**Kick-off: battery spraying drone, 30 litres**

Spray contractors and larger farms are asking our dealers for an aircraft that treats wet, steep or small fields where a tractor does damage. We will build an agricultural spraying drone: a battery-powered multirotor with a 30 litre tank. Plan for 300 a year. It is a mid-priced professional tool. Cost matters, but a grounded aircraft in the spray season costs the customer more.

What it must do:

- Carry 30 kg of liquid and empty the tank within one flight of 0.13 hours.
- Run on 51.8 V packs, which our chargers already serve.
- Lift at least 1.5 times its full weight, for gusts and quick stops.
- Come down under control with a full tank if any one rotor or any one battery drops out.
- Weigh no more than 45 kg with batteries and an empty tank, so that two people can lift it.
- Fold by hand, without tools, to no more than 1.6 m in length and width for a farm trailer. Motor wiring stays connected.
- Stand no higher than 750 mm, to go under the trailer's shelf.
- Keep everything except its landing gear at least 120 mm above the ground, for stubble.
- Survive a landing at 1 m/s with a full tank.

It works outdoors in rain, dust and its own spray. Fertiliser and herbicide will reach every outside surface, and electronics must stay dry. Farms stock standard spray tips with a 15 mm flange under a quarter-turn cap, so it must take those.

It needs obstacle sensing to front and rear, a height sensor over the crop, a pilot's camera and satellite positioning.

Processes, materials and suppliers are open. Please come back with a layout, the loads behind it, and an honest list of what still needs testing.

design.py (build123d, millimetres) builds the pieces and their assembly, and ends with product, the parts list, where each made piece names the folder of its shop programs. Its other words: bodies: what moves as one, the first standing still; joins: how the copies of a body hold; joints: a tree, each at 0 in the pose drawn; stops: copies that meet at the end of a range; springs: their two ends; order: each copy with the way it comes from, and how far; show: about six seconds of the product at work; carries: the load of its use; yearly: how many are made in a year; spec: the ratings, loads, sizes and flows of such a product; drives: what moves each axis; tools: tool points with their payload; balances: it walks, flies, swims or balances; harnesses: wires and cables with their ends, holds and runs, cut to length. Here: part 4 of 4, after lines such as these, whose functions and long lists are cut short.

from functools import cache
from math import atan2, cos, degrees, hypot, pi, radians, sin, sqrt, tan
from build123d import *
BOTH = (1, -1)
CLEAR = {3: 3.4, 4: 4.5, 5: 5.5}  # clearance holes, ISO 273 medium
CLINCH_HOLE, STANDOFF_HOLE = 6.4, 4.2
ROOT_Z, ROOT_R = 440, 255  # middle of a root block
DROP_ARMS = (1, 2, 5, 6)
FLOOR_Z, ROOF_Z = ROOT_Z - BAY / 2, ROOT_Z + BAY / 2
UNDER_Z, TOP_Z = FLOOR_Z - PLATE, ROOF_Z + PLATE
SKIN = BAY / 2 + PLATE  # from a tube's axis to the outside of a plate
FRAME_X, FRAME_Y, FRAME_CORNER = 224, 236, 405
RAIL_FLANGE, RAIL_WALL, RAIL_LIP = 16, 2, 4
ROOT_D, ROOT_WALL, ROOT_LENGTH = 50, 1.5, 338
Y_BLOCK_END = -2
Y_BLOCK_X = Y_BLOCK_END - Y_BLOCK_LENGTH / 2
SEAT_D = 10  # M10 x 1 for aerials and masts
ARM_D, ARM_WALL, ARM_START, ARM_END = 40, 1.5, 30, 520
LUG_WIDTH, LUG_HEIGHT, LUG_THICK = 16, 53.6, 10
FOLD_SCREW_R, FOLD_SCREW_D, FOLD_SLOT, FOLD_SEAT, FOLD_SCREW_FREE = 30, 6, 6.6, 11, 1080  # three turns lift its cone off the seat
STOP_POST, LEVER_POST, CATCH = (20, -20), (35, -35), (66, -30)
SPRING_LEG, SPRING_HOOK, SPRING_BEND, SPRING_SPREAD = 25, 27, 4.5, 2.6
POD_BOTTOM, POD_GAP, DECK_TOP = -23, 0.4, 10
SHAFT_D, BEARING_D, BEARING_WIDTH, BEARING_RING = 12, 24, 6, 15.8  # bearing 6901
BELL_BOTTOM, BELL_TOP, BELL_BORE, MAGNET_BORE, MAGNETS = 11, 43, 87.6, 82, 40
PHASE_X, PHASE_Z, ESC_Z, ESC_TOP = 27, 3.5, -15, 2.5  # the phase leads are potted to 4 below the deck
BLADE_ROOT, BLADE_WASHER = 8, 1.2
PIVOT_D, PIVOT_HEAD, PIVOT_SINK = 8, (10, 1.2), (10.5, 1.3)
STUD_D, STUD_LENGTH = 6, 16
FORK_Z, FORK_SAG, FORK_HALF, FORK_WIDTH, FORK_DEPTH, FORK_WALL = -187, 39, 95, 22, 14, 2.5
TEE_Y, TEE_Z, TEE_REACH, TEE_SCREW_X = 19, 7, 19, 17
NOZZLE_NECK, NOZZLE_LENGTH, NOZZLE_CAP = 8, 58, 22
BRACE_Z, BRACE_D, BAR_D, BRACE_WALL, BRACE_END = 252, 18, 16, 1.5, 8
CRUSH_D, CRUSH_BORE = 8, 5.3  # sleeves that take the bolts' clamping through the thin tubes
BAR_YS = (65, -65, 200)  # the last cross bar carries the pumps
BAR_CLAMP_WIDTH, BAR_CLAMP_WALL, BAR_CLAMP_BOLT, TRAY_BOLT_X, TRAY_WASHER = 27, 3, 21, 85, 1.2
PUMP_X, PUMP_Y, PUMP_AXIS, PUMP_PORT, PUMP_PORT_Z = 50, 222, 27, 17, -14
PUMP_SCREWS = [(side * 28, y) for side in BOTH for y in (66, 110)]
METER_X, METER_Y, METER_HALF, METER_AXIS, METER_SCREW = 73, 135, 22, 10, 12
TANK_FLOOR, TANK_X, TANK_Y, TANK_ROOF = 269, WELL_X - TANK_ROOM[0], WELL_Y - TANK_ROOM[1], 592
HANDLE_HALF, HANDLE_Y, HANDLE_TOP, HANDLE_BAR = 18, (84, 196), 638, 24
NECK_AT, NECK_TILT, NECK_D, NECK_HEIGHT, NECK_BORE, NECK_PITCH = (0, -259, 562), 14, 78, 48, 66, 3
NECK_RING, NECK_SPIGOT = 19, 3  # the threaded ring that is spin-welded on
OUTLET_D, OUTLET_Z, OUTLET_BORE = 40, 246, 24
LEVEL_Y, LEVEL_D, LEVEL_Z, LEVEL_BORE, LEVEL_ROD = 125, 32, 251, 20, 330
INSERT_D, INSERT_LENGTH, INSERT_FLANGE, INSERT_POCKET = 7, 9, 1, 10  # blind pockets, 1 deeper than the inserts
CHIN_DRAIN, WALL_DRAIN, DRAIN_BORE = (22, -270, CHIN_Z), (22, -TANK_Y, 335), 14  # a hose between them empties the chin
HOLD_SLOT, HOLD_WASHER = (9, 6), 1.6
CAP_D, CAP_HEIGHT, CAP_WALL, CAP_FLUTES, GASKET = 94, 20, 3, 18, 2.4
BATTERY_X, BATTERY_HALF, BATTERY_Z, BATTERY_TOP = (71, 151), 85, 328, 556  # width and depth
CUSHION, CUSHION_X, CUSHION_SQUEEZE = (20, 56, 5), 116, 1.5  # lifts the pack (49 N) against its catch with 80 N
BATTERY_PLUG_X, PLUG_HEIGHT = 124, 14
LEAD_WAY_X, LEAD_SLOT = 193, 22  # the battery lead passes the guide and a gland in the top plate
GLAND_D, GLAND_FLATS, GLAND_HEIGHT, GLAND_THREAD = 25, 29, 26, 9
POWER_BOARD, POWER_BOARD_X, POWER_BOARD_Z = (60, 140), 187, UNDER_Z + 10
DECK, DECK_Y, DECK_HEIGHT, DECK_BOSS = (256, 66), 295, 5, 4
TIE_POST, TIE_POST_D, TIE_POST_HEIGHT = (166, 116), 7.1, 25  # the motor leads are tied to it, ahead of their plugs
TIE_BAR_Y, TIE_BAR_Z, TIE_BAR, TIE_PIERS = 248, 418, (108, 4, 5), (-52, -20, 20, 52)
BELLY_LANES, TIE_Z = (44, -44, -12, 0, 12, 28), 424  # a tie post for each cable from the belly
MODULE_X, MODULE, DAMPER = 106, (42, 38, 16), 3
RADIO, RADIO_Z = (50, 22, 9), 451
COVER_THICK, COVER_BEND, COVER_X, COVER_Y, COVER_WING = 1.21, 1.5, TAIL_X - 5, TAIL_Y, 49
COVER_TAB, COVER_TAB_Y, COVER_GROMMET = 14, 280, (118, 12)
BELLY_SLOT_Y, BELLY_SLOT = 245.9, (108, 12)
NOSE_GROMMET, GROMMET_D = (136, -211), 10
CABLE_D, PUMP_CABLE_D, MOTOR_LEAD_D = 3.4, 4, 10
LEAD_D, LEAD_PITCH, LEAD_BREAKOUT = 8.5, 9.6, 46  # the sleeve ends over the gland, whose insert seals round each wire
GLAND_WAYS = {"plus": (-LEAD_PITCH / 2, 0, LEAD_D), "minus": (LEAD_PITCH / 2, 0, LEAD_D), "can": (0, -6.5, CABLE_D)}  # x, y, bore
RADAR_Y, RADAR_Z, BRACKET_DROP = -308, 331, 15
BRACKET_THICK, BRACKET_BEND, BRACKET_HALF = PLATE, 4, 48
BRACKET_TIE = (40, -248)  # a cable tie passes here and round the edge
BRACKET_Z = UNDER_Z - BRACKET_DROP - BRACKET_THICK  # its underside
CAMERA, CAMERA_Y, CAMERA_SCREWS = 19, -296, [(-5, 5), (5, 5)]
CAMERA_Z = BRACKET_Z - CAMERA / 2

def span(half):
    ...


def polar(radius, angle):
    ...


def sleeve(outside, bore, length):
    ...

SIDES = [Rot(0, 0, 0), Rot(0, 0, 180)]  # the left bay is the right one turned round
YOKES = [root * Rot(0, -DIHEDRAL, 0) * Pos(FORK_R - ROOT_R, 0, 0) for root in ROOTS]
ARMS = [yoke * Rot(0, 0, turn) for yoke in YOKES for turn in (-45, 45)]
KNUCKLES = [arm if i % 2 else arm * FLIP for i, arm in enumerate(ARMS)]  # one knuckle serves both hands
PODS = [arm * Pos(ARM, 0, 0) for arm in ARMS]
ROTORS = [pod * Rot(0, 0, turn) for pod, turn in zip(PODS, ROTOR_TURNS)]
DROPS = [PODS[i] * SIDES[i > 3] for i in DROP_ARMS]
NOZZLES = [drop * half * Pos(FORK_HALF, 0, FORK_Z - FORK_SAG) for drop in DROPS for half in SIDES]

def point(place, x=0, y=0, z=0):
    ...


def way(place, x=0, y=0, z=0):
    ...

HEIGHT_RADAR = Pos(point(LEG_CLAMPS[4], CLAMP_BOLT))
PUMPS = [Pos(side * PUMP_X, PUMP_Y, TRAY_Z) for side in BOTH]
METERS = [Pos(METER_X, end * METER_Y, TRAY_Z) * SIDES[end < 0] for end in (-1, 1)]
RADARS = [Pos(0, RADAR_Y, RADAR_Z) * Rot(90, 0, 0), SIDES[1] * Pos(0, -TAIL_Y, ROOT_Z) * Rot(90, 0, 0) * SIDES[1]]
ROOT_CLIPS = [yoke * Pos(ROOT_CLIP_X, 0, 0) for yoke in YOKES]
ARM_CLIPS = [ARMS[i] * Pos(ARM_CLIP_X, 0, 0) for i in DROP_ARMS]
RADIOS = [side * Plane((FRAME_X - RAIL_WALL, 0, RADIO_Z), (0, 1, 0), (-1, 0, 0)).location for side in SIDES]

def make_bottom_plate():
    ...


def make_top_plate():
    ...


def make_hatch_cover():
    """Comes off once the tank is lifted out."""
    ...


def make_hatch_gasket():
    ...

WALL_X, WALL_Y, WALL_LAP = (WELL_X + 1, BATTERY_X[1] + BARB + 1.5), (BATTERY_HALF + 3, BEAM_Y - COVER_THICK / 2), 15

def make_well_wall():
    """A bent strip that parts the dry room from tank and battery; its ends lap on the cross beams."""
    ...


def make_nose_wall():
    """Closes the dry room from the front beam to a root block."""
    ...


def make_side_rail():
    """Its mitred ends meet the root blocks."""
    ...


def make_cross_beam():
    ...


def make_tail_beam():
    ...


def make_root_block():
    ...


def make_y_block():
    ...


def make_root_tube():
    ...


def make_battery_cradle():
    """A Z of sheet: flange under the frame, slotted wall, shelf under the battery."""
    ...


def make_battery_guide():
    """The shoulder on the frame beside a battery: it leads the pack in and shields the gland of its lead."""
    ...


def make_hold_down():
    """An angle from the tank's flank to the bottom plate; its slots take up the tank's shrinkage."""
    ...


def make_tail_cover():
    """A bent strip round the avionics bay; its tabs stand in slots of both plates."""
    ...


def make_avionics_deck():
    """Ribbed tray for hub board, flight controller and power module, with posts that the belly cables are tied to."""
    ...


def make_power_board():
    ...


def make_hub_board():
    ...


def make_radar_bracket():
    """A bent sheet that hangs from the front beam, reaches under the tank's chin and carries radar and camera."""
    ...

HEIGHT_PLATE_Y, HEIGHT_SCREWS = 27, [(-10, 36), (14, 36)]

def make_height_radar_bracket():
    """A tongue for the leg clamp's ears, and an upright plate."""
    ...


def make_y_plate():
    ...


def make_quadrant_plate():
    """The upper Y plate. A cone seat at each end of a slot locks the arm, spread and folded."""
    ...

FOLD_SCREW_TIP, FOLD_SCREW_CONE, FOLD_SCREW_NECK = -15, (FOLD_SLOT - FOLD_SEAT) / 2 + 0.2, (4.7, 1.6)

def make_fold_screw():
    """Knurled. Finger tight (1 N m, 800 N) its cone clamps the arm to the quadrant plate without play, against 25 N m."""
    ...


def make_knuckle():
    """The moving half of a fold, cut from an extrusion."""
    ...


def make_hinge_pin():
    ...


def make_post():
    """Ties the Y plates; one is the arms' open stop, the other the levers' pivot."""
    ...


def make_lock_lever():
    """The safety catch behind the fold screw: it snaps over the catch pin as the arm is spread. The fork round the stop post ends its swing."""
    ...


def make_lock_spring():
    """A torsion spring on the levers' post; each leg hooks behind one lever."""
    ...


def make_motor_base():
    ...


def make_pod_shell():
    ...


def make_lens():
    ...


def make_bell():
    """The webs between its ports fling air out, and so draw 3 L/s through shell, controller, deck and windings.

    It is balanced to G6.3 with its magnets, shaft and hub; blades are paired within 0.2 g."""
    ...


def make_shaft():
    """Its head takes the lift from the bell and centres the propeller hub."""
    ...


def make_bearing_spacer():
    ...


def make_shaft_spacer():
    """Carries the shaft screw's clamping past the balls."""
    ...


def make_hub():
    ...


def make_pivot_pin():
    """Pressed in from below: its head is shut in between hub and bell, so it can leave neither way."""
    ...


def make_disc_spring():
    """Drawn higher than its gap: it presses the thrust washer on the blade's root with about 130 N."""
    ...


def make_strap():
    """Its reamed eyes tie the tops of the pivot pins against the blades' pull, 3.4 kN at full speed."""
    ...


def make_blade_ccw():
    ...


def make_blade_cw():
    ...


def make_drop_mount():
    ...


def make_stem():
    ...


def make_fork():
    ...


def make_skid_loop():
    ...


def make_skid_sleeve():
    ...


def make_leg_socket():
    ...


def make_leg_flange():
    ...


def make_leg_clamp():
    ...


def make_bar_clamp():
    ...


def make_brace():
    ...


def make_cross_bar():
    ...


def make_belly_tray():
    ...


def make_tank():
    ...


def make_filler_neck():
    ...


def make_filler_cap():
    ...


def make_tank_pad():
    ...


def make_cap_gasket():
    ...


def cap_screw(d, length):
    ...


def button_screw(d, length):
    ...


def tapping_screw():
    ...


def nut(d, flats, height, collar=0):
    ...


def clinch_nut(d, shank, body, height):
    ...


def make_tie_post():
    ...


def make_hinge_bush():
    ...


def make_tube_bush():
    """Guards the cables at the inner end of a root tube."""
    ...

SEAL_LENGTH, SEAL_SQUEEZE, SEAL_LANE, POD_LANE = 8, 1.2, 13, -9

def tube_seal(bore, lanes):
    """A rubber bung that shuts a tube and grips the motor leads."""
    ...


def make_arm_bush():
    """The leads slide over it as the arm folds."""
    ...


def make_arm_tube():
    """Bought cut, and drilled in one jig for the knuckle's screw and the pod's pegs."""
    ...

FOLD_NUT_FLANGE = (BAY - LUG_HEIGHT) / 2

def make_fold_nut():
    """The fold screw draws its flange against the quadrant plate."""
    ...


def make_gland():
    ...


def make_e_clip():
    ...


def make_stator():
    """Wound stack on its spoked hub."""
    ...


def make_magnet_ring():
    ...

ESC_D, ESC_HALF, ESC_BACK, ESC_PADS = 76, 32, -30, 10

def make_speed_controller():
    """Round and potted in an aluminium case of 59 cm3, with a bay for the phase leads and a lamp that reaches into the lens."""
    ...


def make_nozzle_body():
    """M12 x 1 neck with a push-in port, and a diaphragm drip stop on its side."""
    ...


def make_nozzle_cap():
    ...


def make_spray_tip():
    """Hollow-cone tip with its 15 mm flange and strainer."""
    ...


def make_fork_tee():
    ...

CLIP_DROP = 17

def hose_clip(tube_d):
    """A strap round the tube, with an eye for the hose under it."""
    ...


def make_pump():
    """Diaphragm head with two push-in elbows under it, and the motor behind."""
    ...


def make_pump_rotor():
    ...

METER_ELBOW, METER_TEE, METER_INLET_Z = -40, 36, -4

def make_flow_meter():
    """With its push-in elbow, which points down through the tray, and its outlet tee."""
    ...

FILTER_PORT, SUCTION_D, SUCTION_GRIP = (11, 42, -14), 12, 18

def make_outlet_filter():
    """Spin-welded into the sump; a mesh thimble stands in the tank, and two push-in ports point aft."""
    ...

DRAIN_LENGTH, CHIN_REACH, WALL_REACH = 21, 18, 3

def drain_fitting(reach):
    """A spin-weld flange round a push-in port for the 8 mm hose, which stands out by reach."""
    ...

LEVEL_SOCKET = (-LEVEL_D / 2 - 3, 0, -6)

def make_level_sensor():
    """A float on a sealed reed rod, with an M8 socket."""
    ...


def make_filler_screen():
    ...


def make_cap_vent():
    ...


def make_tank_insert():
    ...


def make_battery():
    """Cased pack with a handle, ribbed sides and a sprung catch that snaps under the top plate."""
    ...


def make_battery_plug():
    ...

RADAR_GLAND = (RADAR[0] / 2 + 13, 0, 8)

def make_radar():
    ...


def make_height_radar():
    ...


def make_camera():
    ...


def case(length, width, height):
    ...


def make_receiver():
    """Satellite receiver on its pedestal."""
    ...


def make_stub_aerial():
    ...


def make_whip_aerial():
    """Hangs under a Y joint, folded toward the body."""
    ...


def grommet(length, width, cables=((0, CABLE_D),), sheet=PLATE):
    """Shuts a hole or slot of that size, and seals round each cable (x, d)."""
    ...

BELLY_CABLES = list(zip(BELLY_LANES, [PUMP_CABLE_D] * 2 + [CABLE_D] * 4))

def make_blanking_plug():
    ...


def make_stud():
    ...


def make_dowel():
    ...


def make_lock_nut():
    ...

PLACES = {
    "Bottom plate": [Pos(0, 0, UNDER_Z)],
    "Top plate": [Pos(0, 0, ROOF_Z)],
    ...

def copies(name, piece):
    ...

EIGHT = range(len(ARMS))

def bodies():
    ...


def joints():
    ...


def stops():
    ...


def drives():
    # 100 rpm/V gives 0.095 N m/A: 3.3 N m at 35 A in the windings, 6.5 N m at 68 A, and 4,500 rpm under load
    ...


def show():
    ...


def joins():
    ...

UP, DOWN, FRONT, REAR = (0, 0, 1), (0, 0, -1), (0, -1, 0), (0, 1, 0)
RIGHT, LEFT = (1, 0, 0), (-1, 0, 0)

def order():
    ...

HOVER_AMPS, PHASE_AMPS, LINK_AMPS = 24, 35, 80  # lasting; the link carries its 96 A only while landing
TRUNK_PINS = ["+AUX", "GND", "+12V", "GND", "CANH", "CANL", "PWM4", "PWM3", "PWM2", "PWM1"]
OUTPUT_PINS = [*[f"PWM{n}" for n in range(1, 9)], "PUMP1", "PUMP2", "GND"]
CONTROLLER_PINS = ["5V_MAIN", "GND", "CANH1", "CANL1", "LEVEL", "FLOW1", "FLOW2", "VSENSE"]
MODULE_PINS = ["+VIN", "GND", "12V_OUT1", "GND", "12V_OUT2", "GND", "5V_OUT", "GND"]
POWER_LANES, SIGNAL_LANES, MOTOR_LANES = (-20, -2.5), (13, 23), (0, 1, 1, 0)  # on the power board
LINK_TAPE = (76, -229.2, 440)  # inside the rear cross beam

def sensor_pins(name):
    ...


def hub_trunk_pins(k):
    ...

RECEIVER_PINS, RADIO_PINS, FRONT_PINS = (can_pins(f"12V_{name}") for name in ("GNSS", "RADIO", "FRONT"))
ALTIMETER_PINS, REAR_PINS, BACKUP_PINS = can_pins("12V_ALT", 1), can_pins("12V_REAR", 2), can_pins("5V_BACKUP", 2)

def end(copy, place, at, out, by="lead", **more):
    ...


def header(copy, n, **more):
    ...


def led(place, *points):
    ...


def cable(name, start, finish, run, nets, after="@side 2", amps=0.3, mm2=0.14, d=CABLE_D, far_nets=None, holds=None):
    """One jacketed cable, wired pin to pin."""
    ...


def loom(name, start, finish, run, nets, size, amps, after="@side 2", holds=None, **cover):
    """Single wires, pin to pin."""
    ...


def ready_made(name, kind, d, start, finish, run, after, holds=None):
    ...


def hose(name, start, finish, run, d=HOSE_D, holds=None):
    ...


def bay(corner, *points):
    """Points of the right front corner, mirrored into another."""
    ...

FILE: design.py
def motor_leads(i):
    """Sleeved, gripped by the seals on both sides of the fold, and tied to a post ahead of the plugs."""
    n, board, esc, k = i + 1, f"Power board-{i // 4 + 1}", f"Speed controller-{i + 1}", i % 4
    corner, lane, hand = i // 2, MOTOR_LANES[k], 1 if i % 2 else -1
    slack = [(ARM_END - 45 - 35 * j, *polar(13, 90 * j * hand - 90)) for j in range(12)]  # a loose spiral, which the fold draws out
    beside = (2 * lane - 1) * (TIE_POST_D + MOTOR_LEAD_D) / 2
    tie, along = bay(corner, (TIE_POST[0] + beside, -TIE_POST[1] - beside / 4, 427), (0.25, 1, 0))
    post = min(range(4), key=lambda j: (PLACES["Tie post"][j].position - tie).length)
    power = {"name": f"Motor {n}", "after": "Fold screw-8",
             "ends": {"esc": end(esc, PODS[i], (ESC_BACK, 0, POD_LANE), LEFT, row=way(PODS[i], y=1), pitch=4.8), "power": header(board, 3 + k),
                      "throttle": header(board, 7 + k)},
             "holds": {"arm": {"by": f"Arm seal-{n}", "at": point(ARMS[i], ARM_END - 1 - SEAL_LENGTH / 2, 0, POD_LANE), "along": way(ARMS[i], x=-1)},
                       "root": {"by": f"Root seal-{corner + 1}", "at": point(YOKES[corner], Y_BLOCK_END - SEAL_LENGTH / 2, SEAL_LANE * hand),
                                "along": way(YOKES[corner], x=-1)},
                       "post": {"tie": f"Tie post-{post + 1}", "at": tie, "along": along}},
             "runs": [["esc", 26, "arm"],
                      {"via": ["arm", 590, *led(ARMS[i], *slack), *led(KNUCKLES[i], (30, 2, 0)), "root",
                               400 - 20 * lane, *led(YOKES[corner], (-150, SEAL_LANE * hand, -4), (-330, 10 * hand, -8)), "post"], "cover": "sleeve"},
                      ["post", 32 + 5 * lane, "power"], ["post", 65, "throttle"]],
             "wires": [[f"+M{k + 1}", "esc.2", "power.2", "AWG12 silicone red", HOVER_AMPS],
                       ["GND", "esc.3", "power.1", "AWG12 silicone black", HOVER_AMPS],
                       [f"ESC{k + 1}", "esc.1", "throttle.1", "AWG26 silicone white", 0.02],
                       ["GND", "esc.4", "throttle.2", "AWG26 silicone black", 0.02]]}
    phases = loom(f"Phases {n}", end(f"Stator-{n}", PODS[i], (PHASE_X, 0, PHASE_Z), DOWN, row=way(PODS[i], y=1), pitch=4.8),
                  end(esc, PODS[i], (ESC_PADS, 0, ESC_Z + 3), RIGHT, "solder", row=way(PODS[i], y=1), pitch=4.8), [26], "UVW", "AWG12", PHASE_AMPS, esc)
    return [power, phases]

def battery_lead(k):
    """Soldered to the board at the bench. It is threaded through gland and guide before its plug goes on; the gland takes every pull."""
    n, side, board = k + 1, SIDES[k], f"Power board-{k + 1}"
    top = side * Pos(BATTERY_PLUG_X, 0, BATTERY_TOP + PLUG_HEIGHT)
    pins = {pin: point(top, y=y) for pin, y in (("1", -9), ("2", 9), ("3", -1.5), ("4", 1.5))}
    gland, pads = PLACES["Lead gland"][k], header(board, 1, out=UP, after=board)
    holds = {name: {"by": f"Lead gland-{n}", "at": point(gland, x, y, 18), "along": DOWN, "after": "@roof"} for name, (x, y, _) in GLAND_WAYS.items()}
    return {"name": f"Battery lead {n}", "after": f"Battery plug-{n}",
            "ends": {"plug": end(f"Battery-{n}", top, (0, 0, 0), UP, "solder", drawn=f"Battery plug-{n}", pins=pins, amps=250, fitted_in_place=True),
                     "feed": pads, "return": pads, "bms": header(board, 15, after=board)},
            "holds": {"breakout": {"at": point(gland, z=LEAD_BREAKOUT), "along": DOWN}, **holds},
            "runs": [{"via": ["plug", 165, *led(side, (136, 0, 596), (160, 0, 601), (183, 0, 584), (LEAD_WAY_X, 0, 535)), "breakout"],
                      "cover": "sleeve"},
                     *[["breakout", 29, hold, 71, to] for hold, to in (("plus", "feed"), ("minus", "return"))], ["breakout", 30, "can", 72, "bms"]],
            "wires": [["+BATT", "plug.1", "feed.1", "AWG4 silicone red", 4 * HOVER_AMPS],
                      ["GND", "plug.2", "return.2", "AWG4 silicone black", 4 * HOVER_AMPS]],
            "cables": [{"kind": "2x0.14 twisted flex cable", "d": CABLE_D, "from": "plug", "to": "bms",
                        "cores": [["CANH", "3", "1", "yellow", 0.05], ["CANL", "4", "2", "green", 0.05]]}]}


def side_bay(k):
    """Battery, trunk, radio, aerials and satellite receiver of one side."""
    n, side, board, radio, rear = k + 1, SIDES[k], f"Power board-{k + 1}", f"Radio-{k + 1}", k + 1
    mast, aerial = YOKES[2 * k], YOKES[2 * k + 1]
    tapes = {name: {"by": "tape", "on": f"Well wall-{n}", "at": bay(rear, (x + COVER_THICK / 2 + 2.8, y, 459))[0], "along": REAR}
             for name, x, y in (("bay", WALL_X[1], -68), ("tail", WALL_X[0], -200))}
    found = [
        battery_lead(k),
        cable(f"Trunk {n}", header(board, 11), header("Hub board-1", n),
              [105, *bay(rear, (200, -24, 455), (175, -42, 459)), "bay", 142, *bay(rear, (157, -100, 459), (124, -165, 459)), "tail",
               165, *bay(rear, (105, -250, 459), (45, -281, 457))],
              TRUNK_PINS, amps=2.8, mm2=0.25, d=5.4, far_nets=hub_trunk_pins(k), holds=tapes),
        cable(f"Receiver {n}", end(f"Satellite receiver-{n}", mast, (Y_BLOCK_X, 0, SKIN - 5), DOWN), header(board, 12),
              [440, *led(mast, (-42, 0, 8), (-150, 0, 8), (-330, 0, 8)), *led(side, (158, -138, 449), (190, -124, 449)), "tape", 60],
              RECEIVER_PINS, holds={"tape": {"by": "tape", "on": f"Side rail-{n}", "at": point(RADIOS[k], -95, 6, 1.8), "along": way(side, y=1)}}),
        loom(f"Radio {n}", end(radio, RADIOS[k], (-RADIO[0] / 2, 5, 4.5), LEFT, "JST GH 4", row=UP), header(board, 13),
             [32], RADIO_PINS, "AWG26", 0.4)]
    for name, face, z in (("Stub", 1, 5), ("Whip", -1, -5)):
        found.append(ready_made(f"{name} aerial {n}", "RG178 coax", 1.8,
                                end(f"{name} aerial-{n}", aerial, (Y_BLOCK_X, 0, face * (SKIN - 5)), (0, 0, -face)),
                                end(radio, side, (FRAME_X - RAIL_WALL - 4.5, RADIO[0] / 2, RADIO_Z + z), REAR, "SMA"),
                                [480, *led(aerial, (-42, 0, 7 * face), *[(x, 3 * face, 12) for x in (-150, -240, -330)]),
                                 *led(side, (154, 138, 449 + z), (190, 105, 448 + z), (214, 70, RADIO_Z + z))], "@side 2"))
    return found


def belly_cable(name, start, n, points, nets, bars=(), **more):
    """Taped to the cross bars (number, x) that it passes. It rises through the grommet, and is tied to the deck's post in front of its socket."""
    x, y = BELLY_LANES[n - 3], TIE_BAR_Y - 2.1
    ties = {f"bar {k}": {"by": "tape", "on": f"Cross bar-{k}", "at": (at, BAR_YS[k - 1], BRACE_Z + BAR_D / 2 + 1.8), "along": REAR}
            for k, at in bars}
    ties["post"] = {"tie": "Avionics deck-1", "at": (x, y, TIE_Z), "along": UP}
    return cable(name, start, header("Hub board-1", n, after="@side 2", fitted_in_place=True),
                 [*points, (x, y, 385), "post", 60, (x, 260, 448)], nets, "@pump tray", holds=ties, **more)


def half_link(k):
    """Soldered to its board at the bench. The halves part behind the tank, so that each power board comes out alone."""
    board = f"Power board-{k + 1}"
    tape, out = bay(k + 1, LINK_TAPE, RIGHT)
    plug = {"by": "SB50", "amps": 120, "at": (0, tape.Y, tape.Z), "out": out, "row": UP, "on": "Cross beam-1", "mates": f"Link {2 - k}.b"}
    run = [310, *bay(k + 1, (166, -24, 445), (165, -72, 446), (140, -106, 442), (125, -150, 430), (125, -205, 430), (108, -230, 438)), "tape", 46]
    return loom(f"Link {k + 1}", header(board, 2, out=UP, after=board), plug, run, ["+LINK", "GND"], "AWG6", LINK_AMPS,
                holds={"tape": {"by": "tape", "on": "Cross beam-1", "at": tape - Vector(0, 1.8, 0), "along": -out}})


def bracket_tie(corner):
    return {"tie": {"tie": "Radar bracket-1", "at": bay(corner, (BRACKET_HALF - 2.5, BRACKET_TIE[1], BRACKET_Z - 1.8))[0], "along": REAR}}


def body_wiring():
    here, hub, top = Pos(), "Hub board-1", FLOOR_Z + DECK_HEIGHT + MODULE[2]
    inlet = [(68, -227, 392), (112, -226, 392), (133, -217, 388), (*NOSE_GROMMET, 400), (*NOSE_GROMMET, 420), (125, -178, 445), (135, -120, 458)]
    tape = {"tape": {"by": "tape", "on": "Tail beam-1", "at": (76, COVER_Y - COVER_THICK - RAIL_FLANGE - 1.8, ROOF_Z - 3), "along": LEFT}}

    def controller(x, y, pins, row):
        return end("Flight controller-1", here, (x - MODULE_X, DECK_Y + y, top + DAMPER), UP, f"JST GH {len(pins)}", row=row)

    return [
        half_link(0), half_link(1),
        loom("Outputs", controller(8, -1, OUTPUT_PINS, REAR), header(hub, 10), [60], OUTPUT_PINS, "AWG28", 0.05),
        loom("Controller", controller(0, 13, CONTROLLER_PINS, RIGHT), header(hub, 11), [90], CONTROLLER_PINS, "AWG26", 0.5),
        loom("Backup", controller(0, -14, BACKUP_PINS, RIGHT), header(hub, 13), [75], BACKUP_PINS, "AWG26", 0.5),
        loom("Power module", end("Power module-1", here, (MODULE_X - 8, DECK_Y, top), UP, "JST XA 8", row=FRONT), header(hub, 12), [60], MODULE_PINS,
             "AWG22", 2),
        cable("Front radar", end("Radar-1", RADARS[0], RADAR_GLAND, RIGHT), header("Power board-1", 14, fitted_in_place=True),
              [135, (88, -304, 334), (62, -292, 350), (46, -275, 378), "tie", 375, *inlet, (165, -100, 460), (200, -76, 456)],
              FRONT_PINS, holds=bracket_tie(0)),
        cable("Rear radar", end("Radar-2", RADARS[1], RADAR_GLAND, RIGHT), header(hub, 9, fitted_in_place=True),
              [135, (108, 372, 446), (COVER_GROMMET[0], COVER_Y, ROOT_Z + COVER_GROMMET[1]), (106, 324, 460), "tape", 62, (50, 321, 458)], REAR_PINS,
              holds=tape),
        cable("Camera", end("Camera-1", here, (0, CAMERA_Y + CAMERA / 2, CAMERA_Z), REAR),
              end("Radio-2", RADIOS[1], (-RADIO[0] / 2, -5, 4.5), LEFT, "JST GH 3", row=UP, fitted_in_place=True),
              [70, (-10, -270, 382), (-36, -264, 387), "tie", 505, *bay(3, *inlet, (168, -90, 462)), (-170, 0, 462), (-184, 50, 462),
               (-208, 54, 458)], ["+12V", "GND", "VIDEO"], holds=bracket_tie(3)),
        *[belly_cable(f"Pump {k + 1}", end(f"Pump-{k + 1}", PUMPS[k], (0, 40, 56), UP), 3 + k, [128], [f"+AUX{k + 1}", "GND", f"PUMP{k + 1}"],
                      amps=2.3, mm2=0.34, d=PUMP_CABLE_D) for k in (0, 1)],
        belly_cable("Level", end("Level sensor-1", Pos(0, LEVEL_Y, LEVEL_Z), LEVEL_SOCKET, LEFT, "M8 3"), 5,
                    [130, (-74, 142, 251), (-40, 166, 258), "bar 3", 200, (-12, 249, 305)], sensor_pins("LEVEL"), [(3, -12)]),
        belly_cable("Flow 1", end("Flow meter-1", METERS[0], (16, -12, 14), RIGHT), 6,
                    [75, (40, -105, 260), "bar 2", 135, (60, 0, 260), "bar 1", 155, (32, 130, 260), "bar 3", 200, (0, 249, 305)],
                    sensor_pins("FLOW1"), [(2, 54), (1, 54), (3, 0)]),
        belly_cable("Flow 2", end("Flow meter-2", METERS[1], (-16, 12, 14), LEFT), 7,
                    [80, "bar 3", 200, (12, 249, 305)], sensor_pins("FLOW2"), [(3, 12)]),
        belly_cable("Altimeter", end("Height radar-1", HEIGHT_RADAR, (-20, HEIGHT_PLATE_Y + 14, 40), LEFT), 8, [205, (100, 280, 362), (45, 268, 360)],
                    ALTIMETER_PINS)]


def plumbing():
    outlet = Pos(0, 0, OUTLET_Z)
    found = [hose("Chin hose", end("Chin drain-1", Pos(*CHIN_DRAIN), (0, 0, -CHIN_REACH), DOWN, "fitting"),
                  end("Drain inlet-1", Pos(*WALL_DRAIN), (0, -WALL_REACH, 0), FRONT, "fitting"), [81])]
    for k, side in enumerate(BOTH):
        n, (x, y, z) = k + 1, FILTER_PORT
        found.append(hose(f"Suction {n}", end("Outlet filter-1", outlet, (side * x, y - SUCTION_GRIP, z), REAR, "fitting"),
                          end(f"Pump-{n}", PUMPS[k], (-side * PUMP_PORT, 6, PUMP_PORT_Z), FRONT, "fitting"), [220], SUCTION_D))
        loop = [268, (-50, 160, 210), (15, 115, 185), (62, 98, 198)] if k else [355, (70, 130, 226), (54, 70, 226), (70, -55, 210)]
        found.append(hose(f"Delivery {n}", end(f"Pump-{n}", PUMPS[k], (side * PUMP_PORT, 6, PUMP_PORT_Z), FRONT, "fitting"),
                          end(f"Flow meter-{n}", METERS[k], (0, METER_ELBOW, METER_INLET_Z), DOWN, "fitting"), loop))
    for k, i in enumerate(DROP_ARMS):
        n, m, tee, fork = k + 1, (0, 1, 1, 0)[k], f"Fork tee-{k + 1}", DROPS[k] * Pos(0, TEE_Y, FORK_Z + TEE_Z)
        holds = {name: {"by": f"{name} hose clip-{n}", "at": point(clips[k], z=-d / 2 - CLIP_DROP), "along": way(clips[k], x=1)}
                 for name, clips, d in (("Root", ROOT_CLIPS, ROOT_D), ("Arm", ARM_CLIPS, ARM_D))}
        sag = 32 * m  # the rear hoses hang lower
        run = [305 if k < 2 else 455, *bay(k, (135, -168, 272), (185, -172, 335), (228, -222, 392)), "Root",
               490 + sag / 4, *bay(k, (370, -345, 396 - sag / 2), (520, -392, 396 - sag)), "Arm",
               365, *led(PODS[i], (-150, 0, -33), (-75, 0, -38)), point(fork, z=90)]
        found.append(hose(f"Arm hose {n}", end(f"Flow meter-{m + 1}", METERS[m], ((-1, 1, -1, 1)[k] * TEE_REACH, METER_TEE, METER_AXIS),
                                               ((-1, 1, -1, 1)[k], 0, 0), "fitting"),
                          end(tee, fork, (0, 0, TEE_REACH), UP, "fitting"), run, holds=holds))
        for j, side in enumerate(BOTH, 2 * k):
            found.append(hose(f"Nozzle hose {j + 1}", end(tee, fork, (side * TEE_REACH, 0, 0), (side, 0, 0), "fitting"),
                              end(f"Nozzle body-{j + 1}", NOZZLES[j], (0, 0, NOZZLE_NECK), UP, "fitting"), [105, point(fork, side * 68, -12, 0)]))
    return found


def harnesses():
    return [*[lead for i in EIGHT for lead in motor_leads(i)], *side_bay(0), *side_bay(1), *body_wiring(), *plumbing()]


# ---------------------------------------------------------------- the product

ALLOY, PROFILE, SHEET, CASTING = "aluminium 6061-T6", "aluminium 6063-T6", "aluminium 5052-H32", "aluminium A380"
STAINLESS, NYLON, ACETAL = "stainless steel 303", "PA6-GF30", "acetal (POM)"
ANODISED, POWDER, PLASTIC, RUBBER, STEEL = "black anodised", "black paint", "black plastic", "black rubber", "stainless steel"
WHITE = "#e9edf0 plastic"
TAPPING = "TAPPING 2.9x9.5"
DOWEL = "hardened stainless dowel pin ISO 8734 C1, 6 m6 x 18"
MOTOR = "frameless brushless outrunner motor 8120, 100 rpm/V, 52 V 3000 W peak"
PUMP = "brushless motor with driver and diaphragm pump head, 52 V 120 W, 8 L/min, IP67"
NOZZLE = "spray nozzle with drip stop, quarter-turn cap, strainer and hollow-cone tip"


def made(folder, material=ALLOY, finish=ANODISED, **more):
    return {"folder": folder, "material": material, "finish": finish, **more}


def bought(name, grams, material, finish=PLASTIC, **more):
    return {"bought": name, "grams": grams, "material": material, "finish": finish, **more}


def fastener(name, finish="black stainless steel"):
    return {"bought": name, "material": "stainless steel 304", "finish": finish}


def thread(d, pitch, start, end, male=False):
    return {"male": male, "d": d, "pitch": pitch, "from": start, "to": end}


SEAT_THREAD = [thread(SEAT_D, 1, (0, 0, 0), (0, 0, -5), True)]
GLAND_THREADS = [thread(GLAND_D, 1.5, (0, 0, 0), (0, 0, -GLAND_THREAD), True)]

if __name__ == "__main__":
    assembly = Compound(children=[
        *copies("Bottom plate", make_bottom_plate()),  # Bottom plate
        *copies("Top plate", make_top_plate()),  # Top plate
        *copies("Side rail", make_side_rail()),  # Side rail
        *copies("Cross beam", make_cross_beam()),  # Cross beam
        *copies("Well wall", make_well_wall()),  # Well wall
        *copies("Nose wall", make_nose_wall()),  # Nose wall
        *copies("Rail screw with thread lock", button_screw(4, 8)),  # Rail screw with thread lock
        *copies("Root block", make_root_block()),  # Root block
        *copies("Frame screw with thread lock", button_screw(5, 12)),  # Frame screw with thread lock
        *copies("Clinch nut", clinch_nut(5, CLINCH_HOLE, 8.7, 2)),  # Clinch nut
        *copies("Standoff", sleeve(STANDOFF_HOLE, 3, POWER_BOARD_Z - UNDER_Z)),  # Standoff
        *copies("Tie post", make_tie_post()),  # Tie post
        *copies("Nose grommet", grommet(GROMMET_D, GROMMET_D)),  # Nose grommet
        *copies("Belly grommet", grommet(*BELLY_SLOT, BELLY_CABLES)),  # Belly grommet
        *copies("Battery cradle", make_battery_cradle()),  # Battery cradle
        *copies("Cradle screw with thread lock", button_screw(5, 8)),  # Cradle screw with thread lock
        *copies("Battery cushion", case(*CUSHION)),  # Battery cushion
        *copies("Battery guide", make_battery_guide()),  # Battery guide
        *copies("Guide screw with nylon patch", button_screw(3, 6)),  # Guide screw with nylon patch
        *copies("Lead gland", make_gland()),  # Lead gland
        *copies("Gland nut", nut(GLAND_D, GLAND_FLATS, 5)),  # Gland nut
        *copies("Hatch gasket", make_hatch_gasket()),  # Hatch gasket
        *copies("Hatch cover", make_hatch_cover()),  # Hatch cover
        *copies("Hatch screw with thread lock", button_screw(3, 6)),  # Hatch screw with thread lock
        *copies("Tail beam", make_tail_beam()),  # Tail beam
        *copies("Radar nut", clinch_nut(3, STANDOFF_HOLE, 6.3, 1.5)),  # Radar nut
        *copies("Tail cover", make_tail_cover()),  # Tail cover
        *copies("Tail grommet", grommet(GROMMET_D, GROMMET_D, sheet=COVER_THICK)),  # Tail grommet
        *copies("Root tube", make_root_tube()),  # Root tube
        *copies("Tube bush", make_tube_bush()),  # Tube bush
        *copies("Root seal", tube_seal(ROOT_D - 2 * ROOT_WALL, [(0, y) for y in span(SEAL_LANE)])),  # Root seal
        *copies("Tube screw with thread lock", button_screw(5, 6)),  # Tube screw with thread lock
        *copies("Y block", make_y_block()),  # Y block
        *copies("Y plate", make_y_plate()),  # Y plate
        *copies("Quadrant plate", make_quadrant_plate()),  # Quadrant plate
        *copies("Y screw with thread lock", button_screw(5, 12)),  # Y screw with thread lock
        *copies("Post", make_post()),  # Post
        *copies("Lock lever", make_lock_lever()),  # Lock lever
        *copies("Lock spring", make_lock_spring()),  # Lock spring
        *copies("Hinge pin", make_hinge_pin()),  # Hinge pin
        *copies("E-clip", make_e_clip()),  # E-clip
        *copies("Knuckle", make_knuckle()),  # Knuckle
        *copies("Hinge bush", make_hinge_bush()),  # Hinge bush
        *copies("Catch pin", make_dowel()),  # Catch pin
        *copies("Fold screw", make_fold_screw()),  # Fold screw
        *copies("Fold nut", make_fold_nut()),  # Fold nut
        *copies("Arm tube", make_arm_tube()),  # Arm tube
        *copies("Arm bush", make_arm_bush()),  # Arm bush
        *copies("Arm seal", tube_seal(ARM_D - 2 * ARM_WALL, [(-POD_LANE, 0)])),  # Arm seal
        *copies("Arm screw with thread lock", button_screw(5, 6)),  # Arm screw with thread lock
        *copies("Motor base", make_motor_base()),  # Motor base
        *copies("Pod shell", make_pod_shell()),  # Pod shell
        *copies("Clamp screw with thread lock", cap_screw(4, 12)),  # Clamp screw with thread lock
        *copies("Speed controller", make_speed_controller()),  # Speed controller
        *copies("Red lens", make_lens()),  # Red lens
        *copies("Clear lens", make_lens()),  # Clear lens
        *copies("Green lens", make_lens()),  # Green lens
        *copies("Stator", make_stator()),  # Stator
        *copies("Magnet ring", make_magnet_ring()),  # Magnet ring
        *copies("Bearing outer ring", sleeve(BEARING_D, BEARING_RING, BEARING_WIDTH)),  # Bearing outer ring
        *copies("Bearing inner ring", sleeve(BEARING_RING, SHAFT_D, BEARING_WIDTH)),  # Bearing inner ring
        *copies("Bearing spacer", make_bearing_spacer()),  # Bearing spacer
        *copies("Shaft spacer", make_shaft_spacer()),  # Shaft spacer
        *copies("Bell", make_bell()),  # Bell
        *copies("Shaft", make_shaft()),  # Shaft
        *copies("Shaft washer", sleeve(15, 5.3, 1.2)),  # Shaft washer
        *copies("Shaft screw with thread lock", button_screw(5, 12)),  # Shaft screw with thread lock
        *copies("Hub", make_hub()),  # Hub
        *copies("Hub screw with thread lock", cap_screw(4, 12)),  # Hub screw with thread lock
        *copies("Pivot pin", make_pivot_pin()),  # Pivot pin
        *copies("Friction washer", sleeve(20, PIVOT_D + 0.2, BLADE_WASHER)),  # Friction washer
        *copies("Disc spring", make_disc_spring()),  # Disc spring
        *copies("Blade CCW", make_blade_ccw()),  # Blade CCW
        *copies("Blade CW", make_blade_cw()),  # Blade CW
        *copies("Strap", make_strap()),  # Strap
        *copies("Strap screw with thread lock", cap_screw(4, 12)),  # Strap screw with thread lock
        *copies("Drop stud with thread lock", make_stud()),  # Drop stud with thread lock
        *copies("Drop mount", make_drop_mount()),  # Drop mount
        *copies("Stem", make_stem()),  # Stem
        *copies("Fork", make_fork()),  # Fork
        *copies("Fork tee", make_fork_tee()),  # Fork tee
        *copies("Tee screw", tapping_screw()),  # Tee screw
        *copies("Nozzle body", make_nozzle_body()),  # Nozzle body
        *copies("Nozzle cap", make_nozzle_cap()),  # Nozzle cap
        *copies("Spray tip", make_spray_tip()),  # Spray tip
        *copies("Nozzle nut with thread lock", nut(12, 18, 6)),  # Nozzle nut with thread lock
        *copies("Root hose clip", hose_clip(ROOT_D)),  # Root hose clip
        *copies("Arm hose clip", hose_clip(ARM_D)),  # Arm hose clip
        *copies("Skid loop", make_skid_loop()),  # Skid loop
        *copies("Skid sleeve", make_skid_sleeve()),  # Skid sleeve
        *copies("Leg socket", make_leg_socket()),  # Leg socket
        *copies("Leg flange", make_leg_flange()),  # Leg flange
        *copies("Flange screw with thread lock", button_screw(5, 12)),  # Flange screw with thread lock
        *copies("Socket bolt", cap_screw(5, 40)),  # Socket bolt
        *copies("Socket nut", make_lock_nut()),  # Socket nut
        *copies("Leg clamp", make_leg_clamp()),  # Leg clamp
        *copies("Ear bolt", cap_screw(5, 35)),  # Ear bolt
        *copies("Ear nut", make_lock_nut()),  # Ear nut
        *copies("Pinch screw with thread lock", cap_screw(4, 12)),  # Pinch screw with thread lock
        *copies("Brace", make_brace()),  # Brace
        *copies("Brace sleeve", sleeve(CRUSH_D, CRUSH_BORE, BRACE_D)),  # Brace sleeve
        *copies("Bar clamp", make_bar_clamp()),  # Bar clamp
        *copies("Cross bar", make_cross_bar()),  # Cross bar
        *copies("Bar sleeve", sleeve(CRUSH_D, CRUSH_BORE, BAR_D)),  # Bar sleeve
        *copies("Bar bolt", cap_screw(5, 30)),  # Bar bolt
        *copies("Bar nut", make_lock_nut()),  # Bar nut
        *copies("Belly tray", make_belly_tray()),  # Belly tray
        *copies("Tray bolt", cap_screw(5, 30)),  # Tray bolt
        *copies("Tray washer", sleeve(15, 5.3, TRAY_WASHER)),  # Tray washer
        *copies("Tray nut", make_lock_nut()),  # Tray nut
        *copies("Pump", make_pump()),  # Pump
        *copies("Pump rotor", make_pump_rotor()),  # Pump rotor
        *copies("Flow meter", make_flow_meter()),  # Flow meter
        *copies("Tray screw with thread lock", button_screw(4, 8)),  # Tray screw with thread lock
        *copies("Tank pad", make_tank_pad()),  # Tank pad
        *copies("Hold-down", make_hold_down()),  # Hold-down
        *copies("Hold-down screw with thread lock", button_screw(5, 8)),  # Hold-down screw with thread lock
        *copies("Tank", make_tank()),  # Tank
        *copies("Filler neck", make_filler_neck()),  # Filler neck
        *copies("Tank insert", make_tank_insert()),  # Tank insert
        *copies("Tank washer", sleeve(12, 4.3, HOLD_WASHER)),  # Tank washer
        *copies("Tank screw with nylon patch", button_screw(4, 10)),  # Tank screw with nylon patch
        *copies("Outlet filter", make_outlet_filter()),  # Outlet filter
        *copies("Chin drain", drain_fitting(CHIN_REACH)),  # Chin drain
        *copies("Drain inlet", drain_fitting(WALL_REACH)),  # Drain inlet
        *copies("Level sensor", make_level_sensor()),  # Level sensor
        *copies("Filler screen", make_filler_screen()),  # Filler screen
        *copies("Cap gasket", make_cap_gasket()),  # Cap gasket
        *copies("Filler cap", make_filler_cap()),  # Filler cap
        *copies("Cap vent", make_cap_vent()),  # Cap vent
        *copies("Battery", make_battery()),  # Battery
        *copies("Battery plug", make_battery_plug()),  # Battery plug
        *copies("Power board", make_power_board()),  # Power board
        *copies("Board screw with thread lock", button_screw(3, 6)),  # Board screw with thread lock
        *copies("Radio", case(*RADIO)),  # Radio
        *copies("Avionics deck", make_avionics_deck()),  # Avionics deck
        *copies("Deck screw", tapping_screw()),  # Deck screw
        *copies("Hub board", make_hub_board()),  # Hub board
        *copies("Damping pad", case(*MODULE[:2], DAMPER)),  # Damping pad
        *copies("Flight controller", case(*MODULE)),  # Flight controller
        *copies("Power module", case(*MODULE)),  # Power module
        *copies("Radar bracket", make_radar_bracket()),  # Radar bracket
        *copies("Bracket spacer", sleeve(10, CLEAR[4], BRACKET_DROP)),  # Bracket spacer
        *copies("Bracket screw with thread lock", button_screw(4, 25)),  # Bracket screw with thread lock
        *copies("Radar", make_radar()),  # Radar
        *copies("Radar screw with thread lock", button_screw(3, 10)),  # Radar screw with thread lock
        *copies("Camera", make_camera()),  # Camera
        *copies("Camera screw with thread lock", button_screw(3, 6)),  # Camera screw with thread lock
        *copies("Height radar bracket", make_height_radar_bracket()),  # Height radar bracket
        *copies("Height radar", make_height_radar()),  # Height radar
        *copies("Height radar screw with thread lock", cap_screw(4, 12)),  # Height radar screw with thread lock
        *copies("Satellite receiver", make_receiver()),  # Satellite receiver
        *copies("Stub aerial", make_stub_aerial()),  # Stub aerial
        *copies("Whip aerial", make_whip_aerial()),  # Whip aerial
        *copies("Blanking plug", make_blanking_plug()),  # Blanking plug
    ])

product = {
    "name": "Agricultural spraying drone, eight rotors, 30 litres",
    "yearly": 300,
    "pieces": {
        "Bottom plate": made("bottom_plate"),
        "Top plate": made("top_plate"),
        "Side rail": made("side_rail", PROFILE),
        "Cross beam": made("cross_beam", PROFILE),
        "Well wall": made("well_wall", SHEET),
        "Nose wall": made("nose_wall", SHEET),
        "Rail screw with thread lock": fastener("ISO7380 M4x8"),
        "Root block": made("root_block"),
        "Frame screw with thread lock": fastener("ISO7380 M5x12"),
        "Clinch nut": {"bought": "CLINCH M5"},
        "Standoff": {"bought": "STANDOFF M3x10"},
        "Tie post": bought("blind self-clinching standoff M4 x 25", 2, "aluminium", "aluminium"),
        "Nose grommet": bought("sealing cable grommet, IP67, for a 10 mm hole", 1, "rubber EPDM", RUBBER),
        "Belly grommet": bought("membrane cable entry grommet, IP66, oval 108 x 12", 10, "rubber EPDM", RUBBER),
        "Battery cradle": made("battery_cradle", SHEET),
        "Cradle screw with thread lock": fastener("ISO7380 M5x8"),
        "Battery cushion": bought("self-adhesive EPDM sponge pad 20 x 56 x 5, 60 kPa at 25 %", 1, "foam", RUBBER),
        "Battery guide": made("battery_guide", "ASA", PLASTIC),
        "Guide screw with nylon patch": fastener("ISO7380 M3x6", STEEL),
        "Lead gland": bought("cable gland M25 x 1.5, IP68, with multi-hole insert 2 x 8.5 and 1 x 3.4 mm", 16, "PA6", threads=GLAND_THREADS),
        "Gland nut": bought("gland lock nut M25 x 1.5", 2, "PA6", threads=[thread(GLAND_D, 1.5, (0, 0, 0), (0, 0, 5))]),
        "Hatch gasket": made("hatch_gasket", "foam", RUBBER),  # closed-cell EPDM sponge
        "Hatch cover": made("hatch_cover", SHEET),
        "Hatch screw with thread lock": fastener("ISO7380 M3x6", STEEL),
        "Tail beam": made("tail_beam", PROFILE),
        "Radar nut": {"bought": "CLINCH M3"},
        "Tail cover": made("tail_cover", SHEET),
        "Tail grommet": bought("sealing cable grommet, IP67, for a 10 mm hole in thin sheet", 1, "rubber EPDM", RUBBER),
        "Root tube": made("root_tube"),
        "Tube bush": bought("ribbed cable bush for a 47 mm bore", 1.5, "TPE"),
        "Root seal": bought("slit sealing insert 47 mm, for two cables of 10 mm", 14, "rubber EPDM", RUBBER),
        "Tube screw with thread lock": fastener("ISO7380 M5x6"),
        "Y block": made("y_block"),
        "Y plate": made("y_plate"),
        "Quadrant plate": made("quadrant_plate"),
        "Y screw with thread lock": fastener("ISO7380 M5x12"),
        "Post": made("post"),
        "Lock lever": made("lock_lever"),
        "Lock spring": made("lock_spring", "stainless spring steel 301", STEEL),
        "Hinge pin": made("hinge_pin", STAINLESS, STEEL),
        "E-clip": {"bought": "DIN6799 6", "finish": STEEL},
        "Knuckle": made("knuckle"),
        "Hinge bush": bought("flanged plain bearing 8 x 10 x 11", 0.6, ACETAL, PLASTIC),
        "Catch pin": bought(DOWEL, 4, "stainless steel 420", STEEL),
        "Fold screw": made("fold_screw", STAINLESS, "black stainless steel",
                           threads=[thread(FOLD_SCREW_D, 1, (0, 0, FOLD_SCREW_TIP), (0, 0, FOLD_SCREW_CONE - FOLD_SCREW_NECK[1]), True)]),
        "Fold nut": bought("knurled press-in flanged threaded bush M6 x 11", 4, "brass", "brass",
                           threads=[thread(FOLD_SCREW_D, 1, (0, 0, -1), (0, 0, -FOLD_NUT_FLANGE - LUG_THICK))]),
        "Arm tube": bought("roll-wrapped carbon fibre tube 40 x 37 x 490, cut and drilled", 138, "carbon fibre", "#1c1c1e plastic"),
        "Arm bush": bought("cable bush for a 37 mm bore", 1.5, "TPE"),
        "Arm seal": bought("slit sealing insert 37 mm, for a cable of 10 mm", 9, "rubber EPDM", RUBBER),
        "Arm screw with thread lock": fastener("ISO7380 M5x6"),
        "Motor base": made("motor_base", CASTING, POWDER),
        "Pod shell": made("pod_shell", CASTING, POWDER, threads=[thread(STUD_D, 1, (0, 0, POD_BOTTOM), (0, 0, ESC_Z))]),
        "Clamp screw with thread lock": fastener("ISO4762 M4x12", STEEL),
        "Speed controller": bought("round potted sensorless FOC speed controller 14S 80 A with lamp", 100, "aluminium", "dark grey paint"),
        "Red lens": made("lens", "PC", "#f0402a plastic"),
        "Clear lens": made("lens", "PC", "#e8ecff plastic"),
        "Green lens": made("lens", "PC", "#30e040 plastic"),
        "Stator": bought(MOTOR, 340, "electrical steel M270-35A", "copper"),
        "Magnet ring": bought(MOTOR, 112, "steel", "nickel"),
        "Bearing outer ring": {"bought": "BEARING 6901"},  # stainless, sealed (2RS), with C3 play
        "Bearing inner ring": {"bought": "BEARING 6901"},
        "Bearing spacer": made("bearing_spacer", ALLOY, "aluminium"),
        "Shaft spacer": made("shaft_spacer", ALLOY, "aluminium"),
        "Bell": made("bell"),
        "Shaft": made("shaft", STAINLESS, STEEL),
        "Shaft washer": bought("washer DIN 9021 M5", 1.5, "stainless steel 304", STEEL),
        "Shaft screw with thread lock": fastener("ISO7380 M5x12"),
        "Hub": made("hub"),
        "Hub screw with thread lock": fastener("ISO4762 M4x12", STEEL),
        "Pivot pin": made("pivot_pin", STAINLESS, STEEL),  # cold-drawn bar: 400 MPa of yield against 180 at full speed
        "Friction washer": bought("PTFE thrust washer 8 x 20 x 1.2", 0.7, "PTFE", PLASTIC),
        "Disc spring": bought("disc spring 18 x 8.2 x 0.5, free height 1.1", 0.8, "stainless spring steel 301", STEEL, flexible=True),
        "Blade CCW": made("blade_ccw", NYLON, PLASTIC),
        "Blade CW": made("blade_cw", NYLON, PLASTIC),
        "Strap": made("strap"),
        "Strap screw with thread lock": fastener("ISO4762 M4x12", STEEL),
        "Drop stud with thread lock": fastener("ISO4026 M6x16", STEEL),
        "Drop mount": made("drop_mount"),
        "Stem": made("stem"),
        "Fork": made("fork", NYLON, PLASTIC),
        "Fork tee": bought("push-in tee 8 mm with mounting ear", 9, ACETAL),
        "Tee screw": fastener(TAPPING),
        "Nozzle body": bought(NOZZLE, 24, ACETAL, threads=[thread(12, 1, (0, 0, NOZZLE_NECK), (0, 0, -FORK_WALL), True)]),
        "Nozzle cap": bought(NOZZLE, 6, ACETAL, "#0c7a4c plastic"),
        "Spray tip": bought(NOZZLE, 2, ACETAL, "#6b3a1e plastic"),
        "Nozzle nut with thread lock": fastener("ISO4035 M12x1"),
        "Root hose clip": bought("nylon hose stand-off clip, 50 mm tube to 8 mm hose", 3, "PA6"),
        "Arm hose clip": bought("nylon hose stand-off clip, 40 mm tube to 8 mm hose", 2.5, "PA6"),
        "Skid loop": made("skid_loop", ALLOY, POWDER),  # bent soft, then aged: with a full tank it springs back from 1.3 m/s
        "Skid sleeve": made("skid_sleeve", "foam", "#55524e rubber"),  # closed-cell EPDM sponge
        "Leg socket": made("leg_socket", ALLOY, POWDER),
        "Leg flange": made("leg_flange", ALLOY, POWDER),
        "Flange screw with thread lock": fastener("ISO7380 M5x12"),
        "Socket bolt": fastener("ISO4762 M5x40"),
        "Socket nut": fastener("ISO7040 M5"),
        "Leg clamp": made("leg_clamp", PROFILE),
        "Ear bolt": fastener("ISO4762 M5x35"),
        "Ear nut": fastener("ISO7040 M5"),
        "Pinch screw with thread lock": fastener("ISO4762 M4x12", STEEL),

        "Brace": made("brace"),
        "Brace sleeve": bought("aluminium spacer 8 x 5.3 x 18", 1.4, "aluminium", ANODISED),
        "Bar clamp": made("bar_clamp", PROFILE),
        "Cross bar": made("cross_bar"),
        "Bar sleeve": bought("aluminium spacer 8 x 5.3 x 16", 1.2, "aluminium", ANODISED),
        "Bar bolt": fastener("ISO4762 M5x30"),
        "Bar nut": fastener("ISO7040 M5"),
        "Belly tray": made("belly_tray", SHEET),
        "Tray bolt": fastener("ISO4762 M5x30"),
        "Tray washer": bought("washer DIN 9021 M5", 1.5, "stainless steel 304", STEEL),
        "Tray nut": fastener("ISO7040 M5"),
        "Pump": bought(PUMP, 560, "PA6-GF30", threads=[thread(4, 0.7, (x, y, 0), (x, y, 8)) for x, y in PUMP_SCREWS]),
        "Pump rotor": bought(PUMP, 140, "steel", "steel"),
        "Flow meter": bought("flow meter 0.5-8 L/min, 5 V pulse output, with push-in elbow and tee", 55, ACETAL,
                             threads=[thread(4, 0.7, (0, y, 0), (0, y, 7.5)) for y in span(METER_SCREW)]),
        "Tray screw with thread lock": fastener("ISO7380 M4x8"),
        "Tank pad": made("tank_pad", "rubber EPDM", RUBBER),
        "Hold-down": made("hold_down", SHEET),
        "Hold-down screw with thread lock": fastener("ISO7380 M5x8"),
        "Tank": made("tank", "HDPE", WHITE),  # a UV-stabilised moulding powder
        "Filler neck": made("filler_neck", "HDPE", WHITE, threads=[thread(NECK_D, NECK_PITCH, (0, 0, 0), (0, 0, -NECK_RING), True)]),
        "Tank insert": bought("knurled closed-end heat-set insert M4", 2, "stainless steel 304", STEEL,
                              threads=[thread(4, 0.7, (0, 0, INSERT_FLANGE), (0, 0, -7.5))]),
        "Tank washer": bought("heavy washer DIN 7349 M4", 1.2, "stainless steel 304", "black stainless steel"),
        "Tank screw with nylon patch": fastener("ISO7380 M4x10"),
        "Outlet filter": bought("spin-weld tank outlet with two push-in ports for 12 mm tube and a 50 mesh filter in a screw-off bowl", 45, "HDPE"),
        "Chin drain": bought("spin-weld push-in fitting for 8 mm tube", 4, "HDPE"),
        "Drain inlet": bought("flush spin-weld push-in fitting for 8 mm tube", 4, "HDPE"),
        "Level sensor": bought(f"float level sensor {LEVEL_ROD} mm, 5 V, M8 socket, screwed into its spin-weld flange", 40, "HDPE"),
        "Filler screen": bought("filler strainer basket 65 mm", 14, "PP", "white plastic"),
        "Cap gasket": made("cap_gasket", "foam", RUBBER),  # closed-cell EPDM sponge, which a hand can squeeze
        "Filler cap": made("filler_cap", "PP", PLASTIC, threads=[thread(NECK_D, NECK_PITCH, (0, 0, CAP_WALL - CAP_HEIGHT), (0, 0, 0))]),
        "Cap vent": bought("push-in umbrella vent valve 6 mm", 0.6, "rubber EPDM", RUBBER),
        "Battery": bought("hard-cased lithium-ion battery pack 14S 51.8 V 15 Ah 20 C with CAN BMS protection, thermistor, "
                          "soft-start switch (reverse-blocking until armed, then two-way; opens by CAN) and 300 A fuse", 5000, "PC-ABS", "#202022 plastic"),
        "Battery plug": bought("shrouded battery plug with two signal pins, 250 A", 45, "PA6"),
        "Power board": made("power_board", "FR4", "green"),
        "Board screw with thread lock": fastener("ISO7380 M3x6", STEEL),
        "Radio": bought("cased data and video radio 2.4 GHz, 12 V 4 W, CAN, two aerial sockets", 30, "aluminium", "grey paint"),
        "Avionics deck": made("avionics_deck", "PA12", PLASTIC),
        "Deck screw": fastener(TAPPING),
        "Hub board": made("hub_board", "FR4", "green"),
        "Damping pad": bought("self-adhesive damping foam pad", 2, "foam", "grey rubber"),
        "Flight controller": bought("cased flight controller with triple IMU, barometer, two CAN ports and two supply inputs, 5 V 2.5 W", 60, "aluminium", "#d86a1e paint"),
        "Power module": bought("cased power module, 20-75 V in, three separate outputs: 12 V 2 A, 12 V 2 A, 5 V 2 A", 50, "aluminium", "dark grey paint"),
        "Radar bracket": made("radar_bracket", SHEET),
        "Bracket spacer": bought("aluminium spacer 10 x 4.5 x 15", 2.5, "aluminium", ANODISED),
        "Bracket screw with thread lock": fastener("ISO7380 M4x25"),
        "Radar": bought("sealed obstacle radar 77 GHz, 12 V 2.5 W, CAN", 110, "PBT-GF30", "#2a2b2d plastic"),
        "Radar screw with thread lock": fastener("ISO7380 M3x10", STEEL),
        "Camera": bought("sealed pilot camera 19 mm, 12 V 1 W", 12, "aluminium", ANODISED,
                         threads=[thread(3, 0.5, (x, y, CAMERA / 2), (x, y, CAMERA / 2 - 5)) for x, y in CAMERA_SCREWS]),
        "Camera screw with thread lock": fastener("ISO7380 M3x6", STEEL),
        "Height radar bracket": made("height_radar_bracket", "PA12", PLASTIC),
        "Height radar": bought("sealed radar altimeter 24 GHz, 12 V 1.5 W, CAN", 70, "PBT-GF30",
                               threads=[thread(4, 0.7, (x, HEIGHT_PLATE_Y, z), (x, HEIGHT_PLATE_Y + 10, z)) for x, z in HEIGHT_SCREWS]),
        "Height radar screw with thread lock": fastener("ISO4762 M4x12", STEEL),
        "Satellite receiver": bought("RTK GNSS receiver with antenna and compass on a pedestal, 12 V 1 W, CAN", 45, "ASA", threads=SEAT_THREAD),
        "Stub aerial": bought("stub antenna 2.4 GHz with coax lead", 6, "TPE", threads=SEAT_THREAD),
        "Whip aerial": bought("elbow dipole antenna 2.4 GHz with coax lead", 18, "TPE", threads=SEAT_THREAD),
        "Blanking plug": bought("nylon blanking plug M10 x 1 with drain", 1, "PA6", threads=SEAT_THREAD),
    },
    "bodies": bodies(),
    "joins": joins(),
    "joints": joints(),
    "stops": stops(),
    "springs": [{"copy": f"Lock spring-{k + 1}", **{end: [f"lever {i + 1}", point(KNUCKLES[i] * Pos(*LEVER_POST), SPRING_LEG, -9.1, SPRING_HOOK - 2)]
                                                    for end, i in (("from", 2 * k), ("to", 2 * k + 1))}}
                for k in range(4)],
    "drives": drives(),
    "tools": [{"on": "Tank-1", "at": [0, 0, TANK_FLOOR], "payload_kg": 30}],
    "balances": True,  # it flies
    "harnesses": harnesses(),
    "order": order(),
    "show": show(),
    "carries": [{"on": ["Tank-1"], "newtons": 300}],
    "spec": {"grams": 37000,  # estimated: 27 kg dry and two packs of 5 kg, with the tank empty
             "size": [None, None, HANDLE_TOP], "volts": 51.8, "run_hours": 0.13, "use": "outdoor, wet", "rpm": 3350,
             "watts": 8500,  # over a flight: 9.9 kW hovering full, 4.3 kW empty, and more in turns
             "loads": [{"on": "Hub-1", "newtons": 161, "way": UP, "at": point(ROTORS[0], z=BELL_TOP)}]},  # a rotor's peak thrust
}
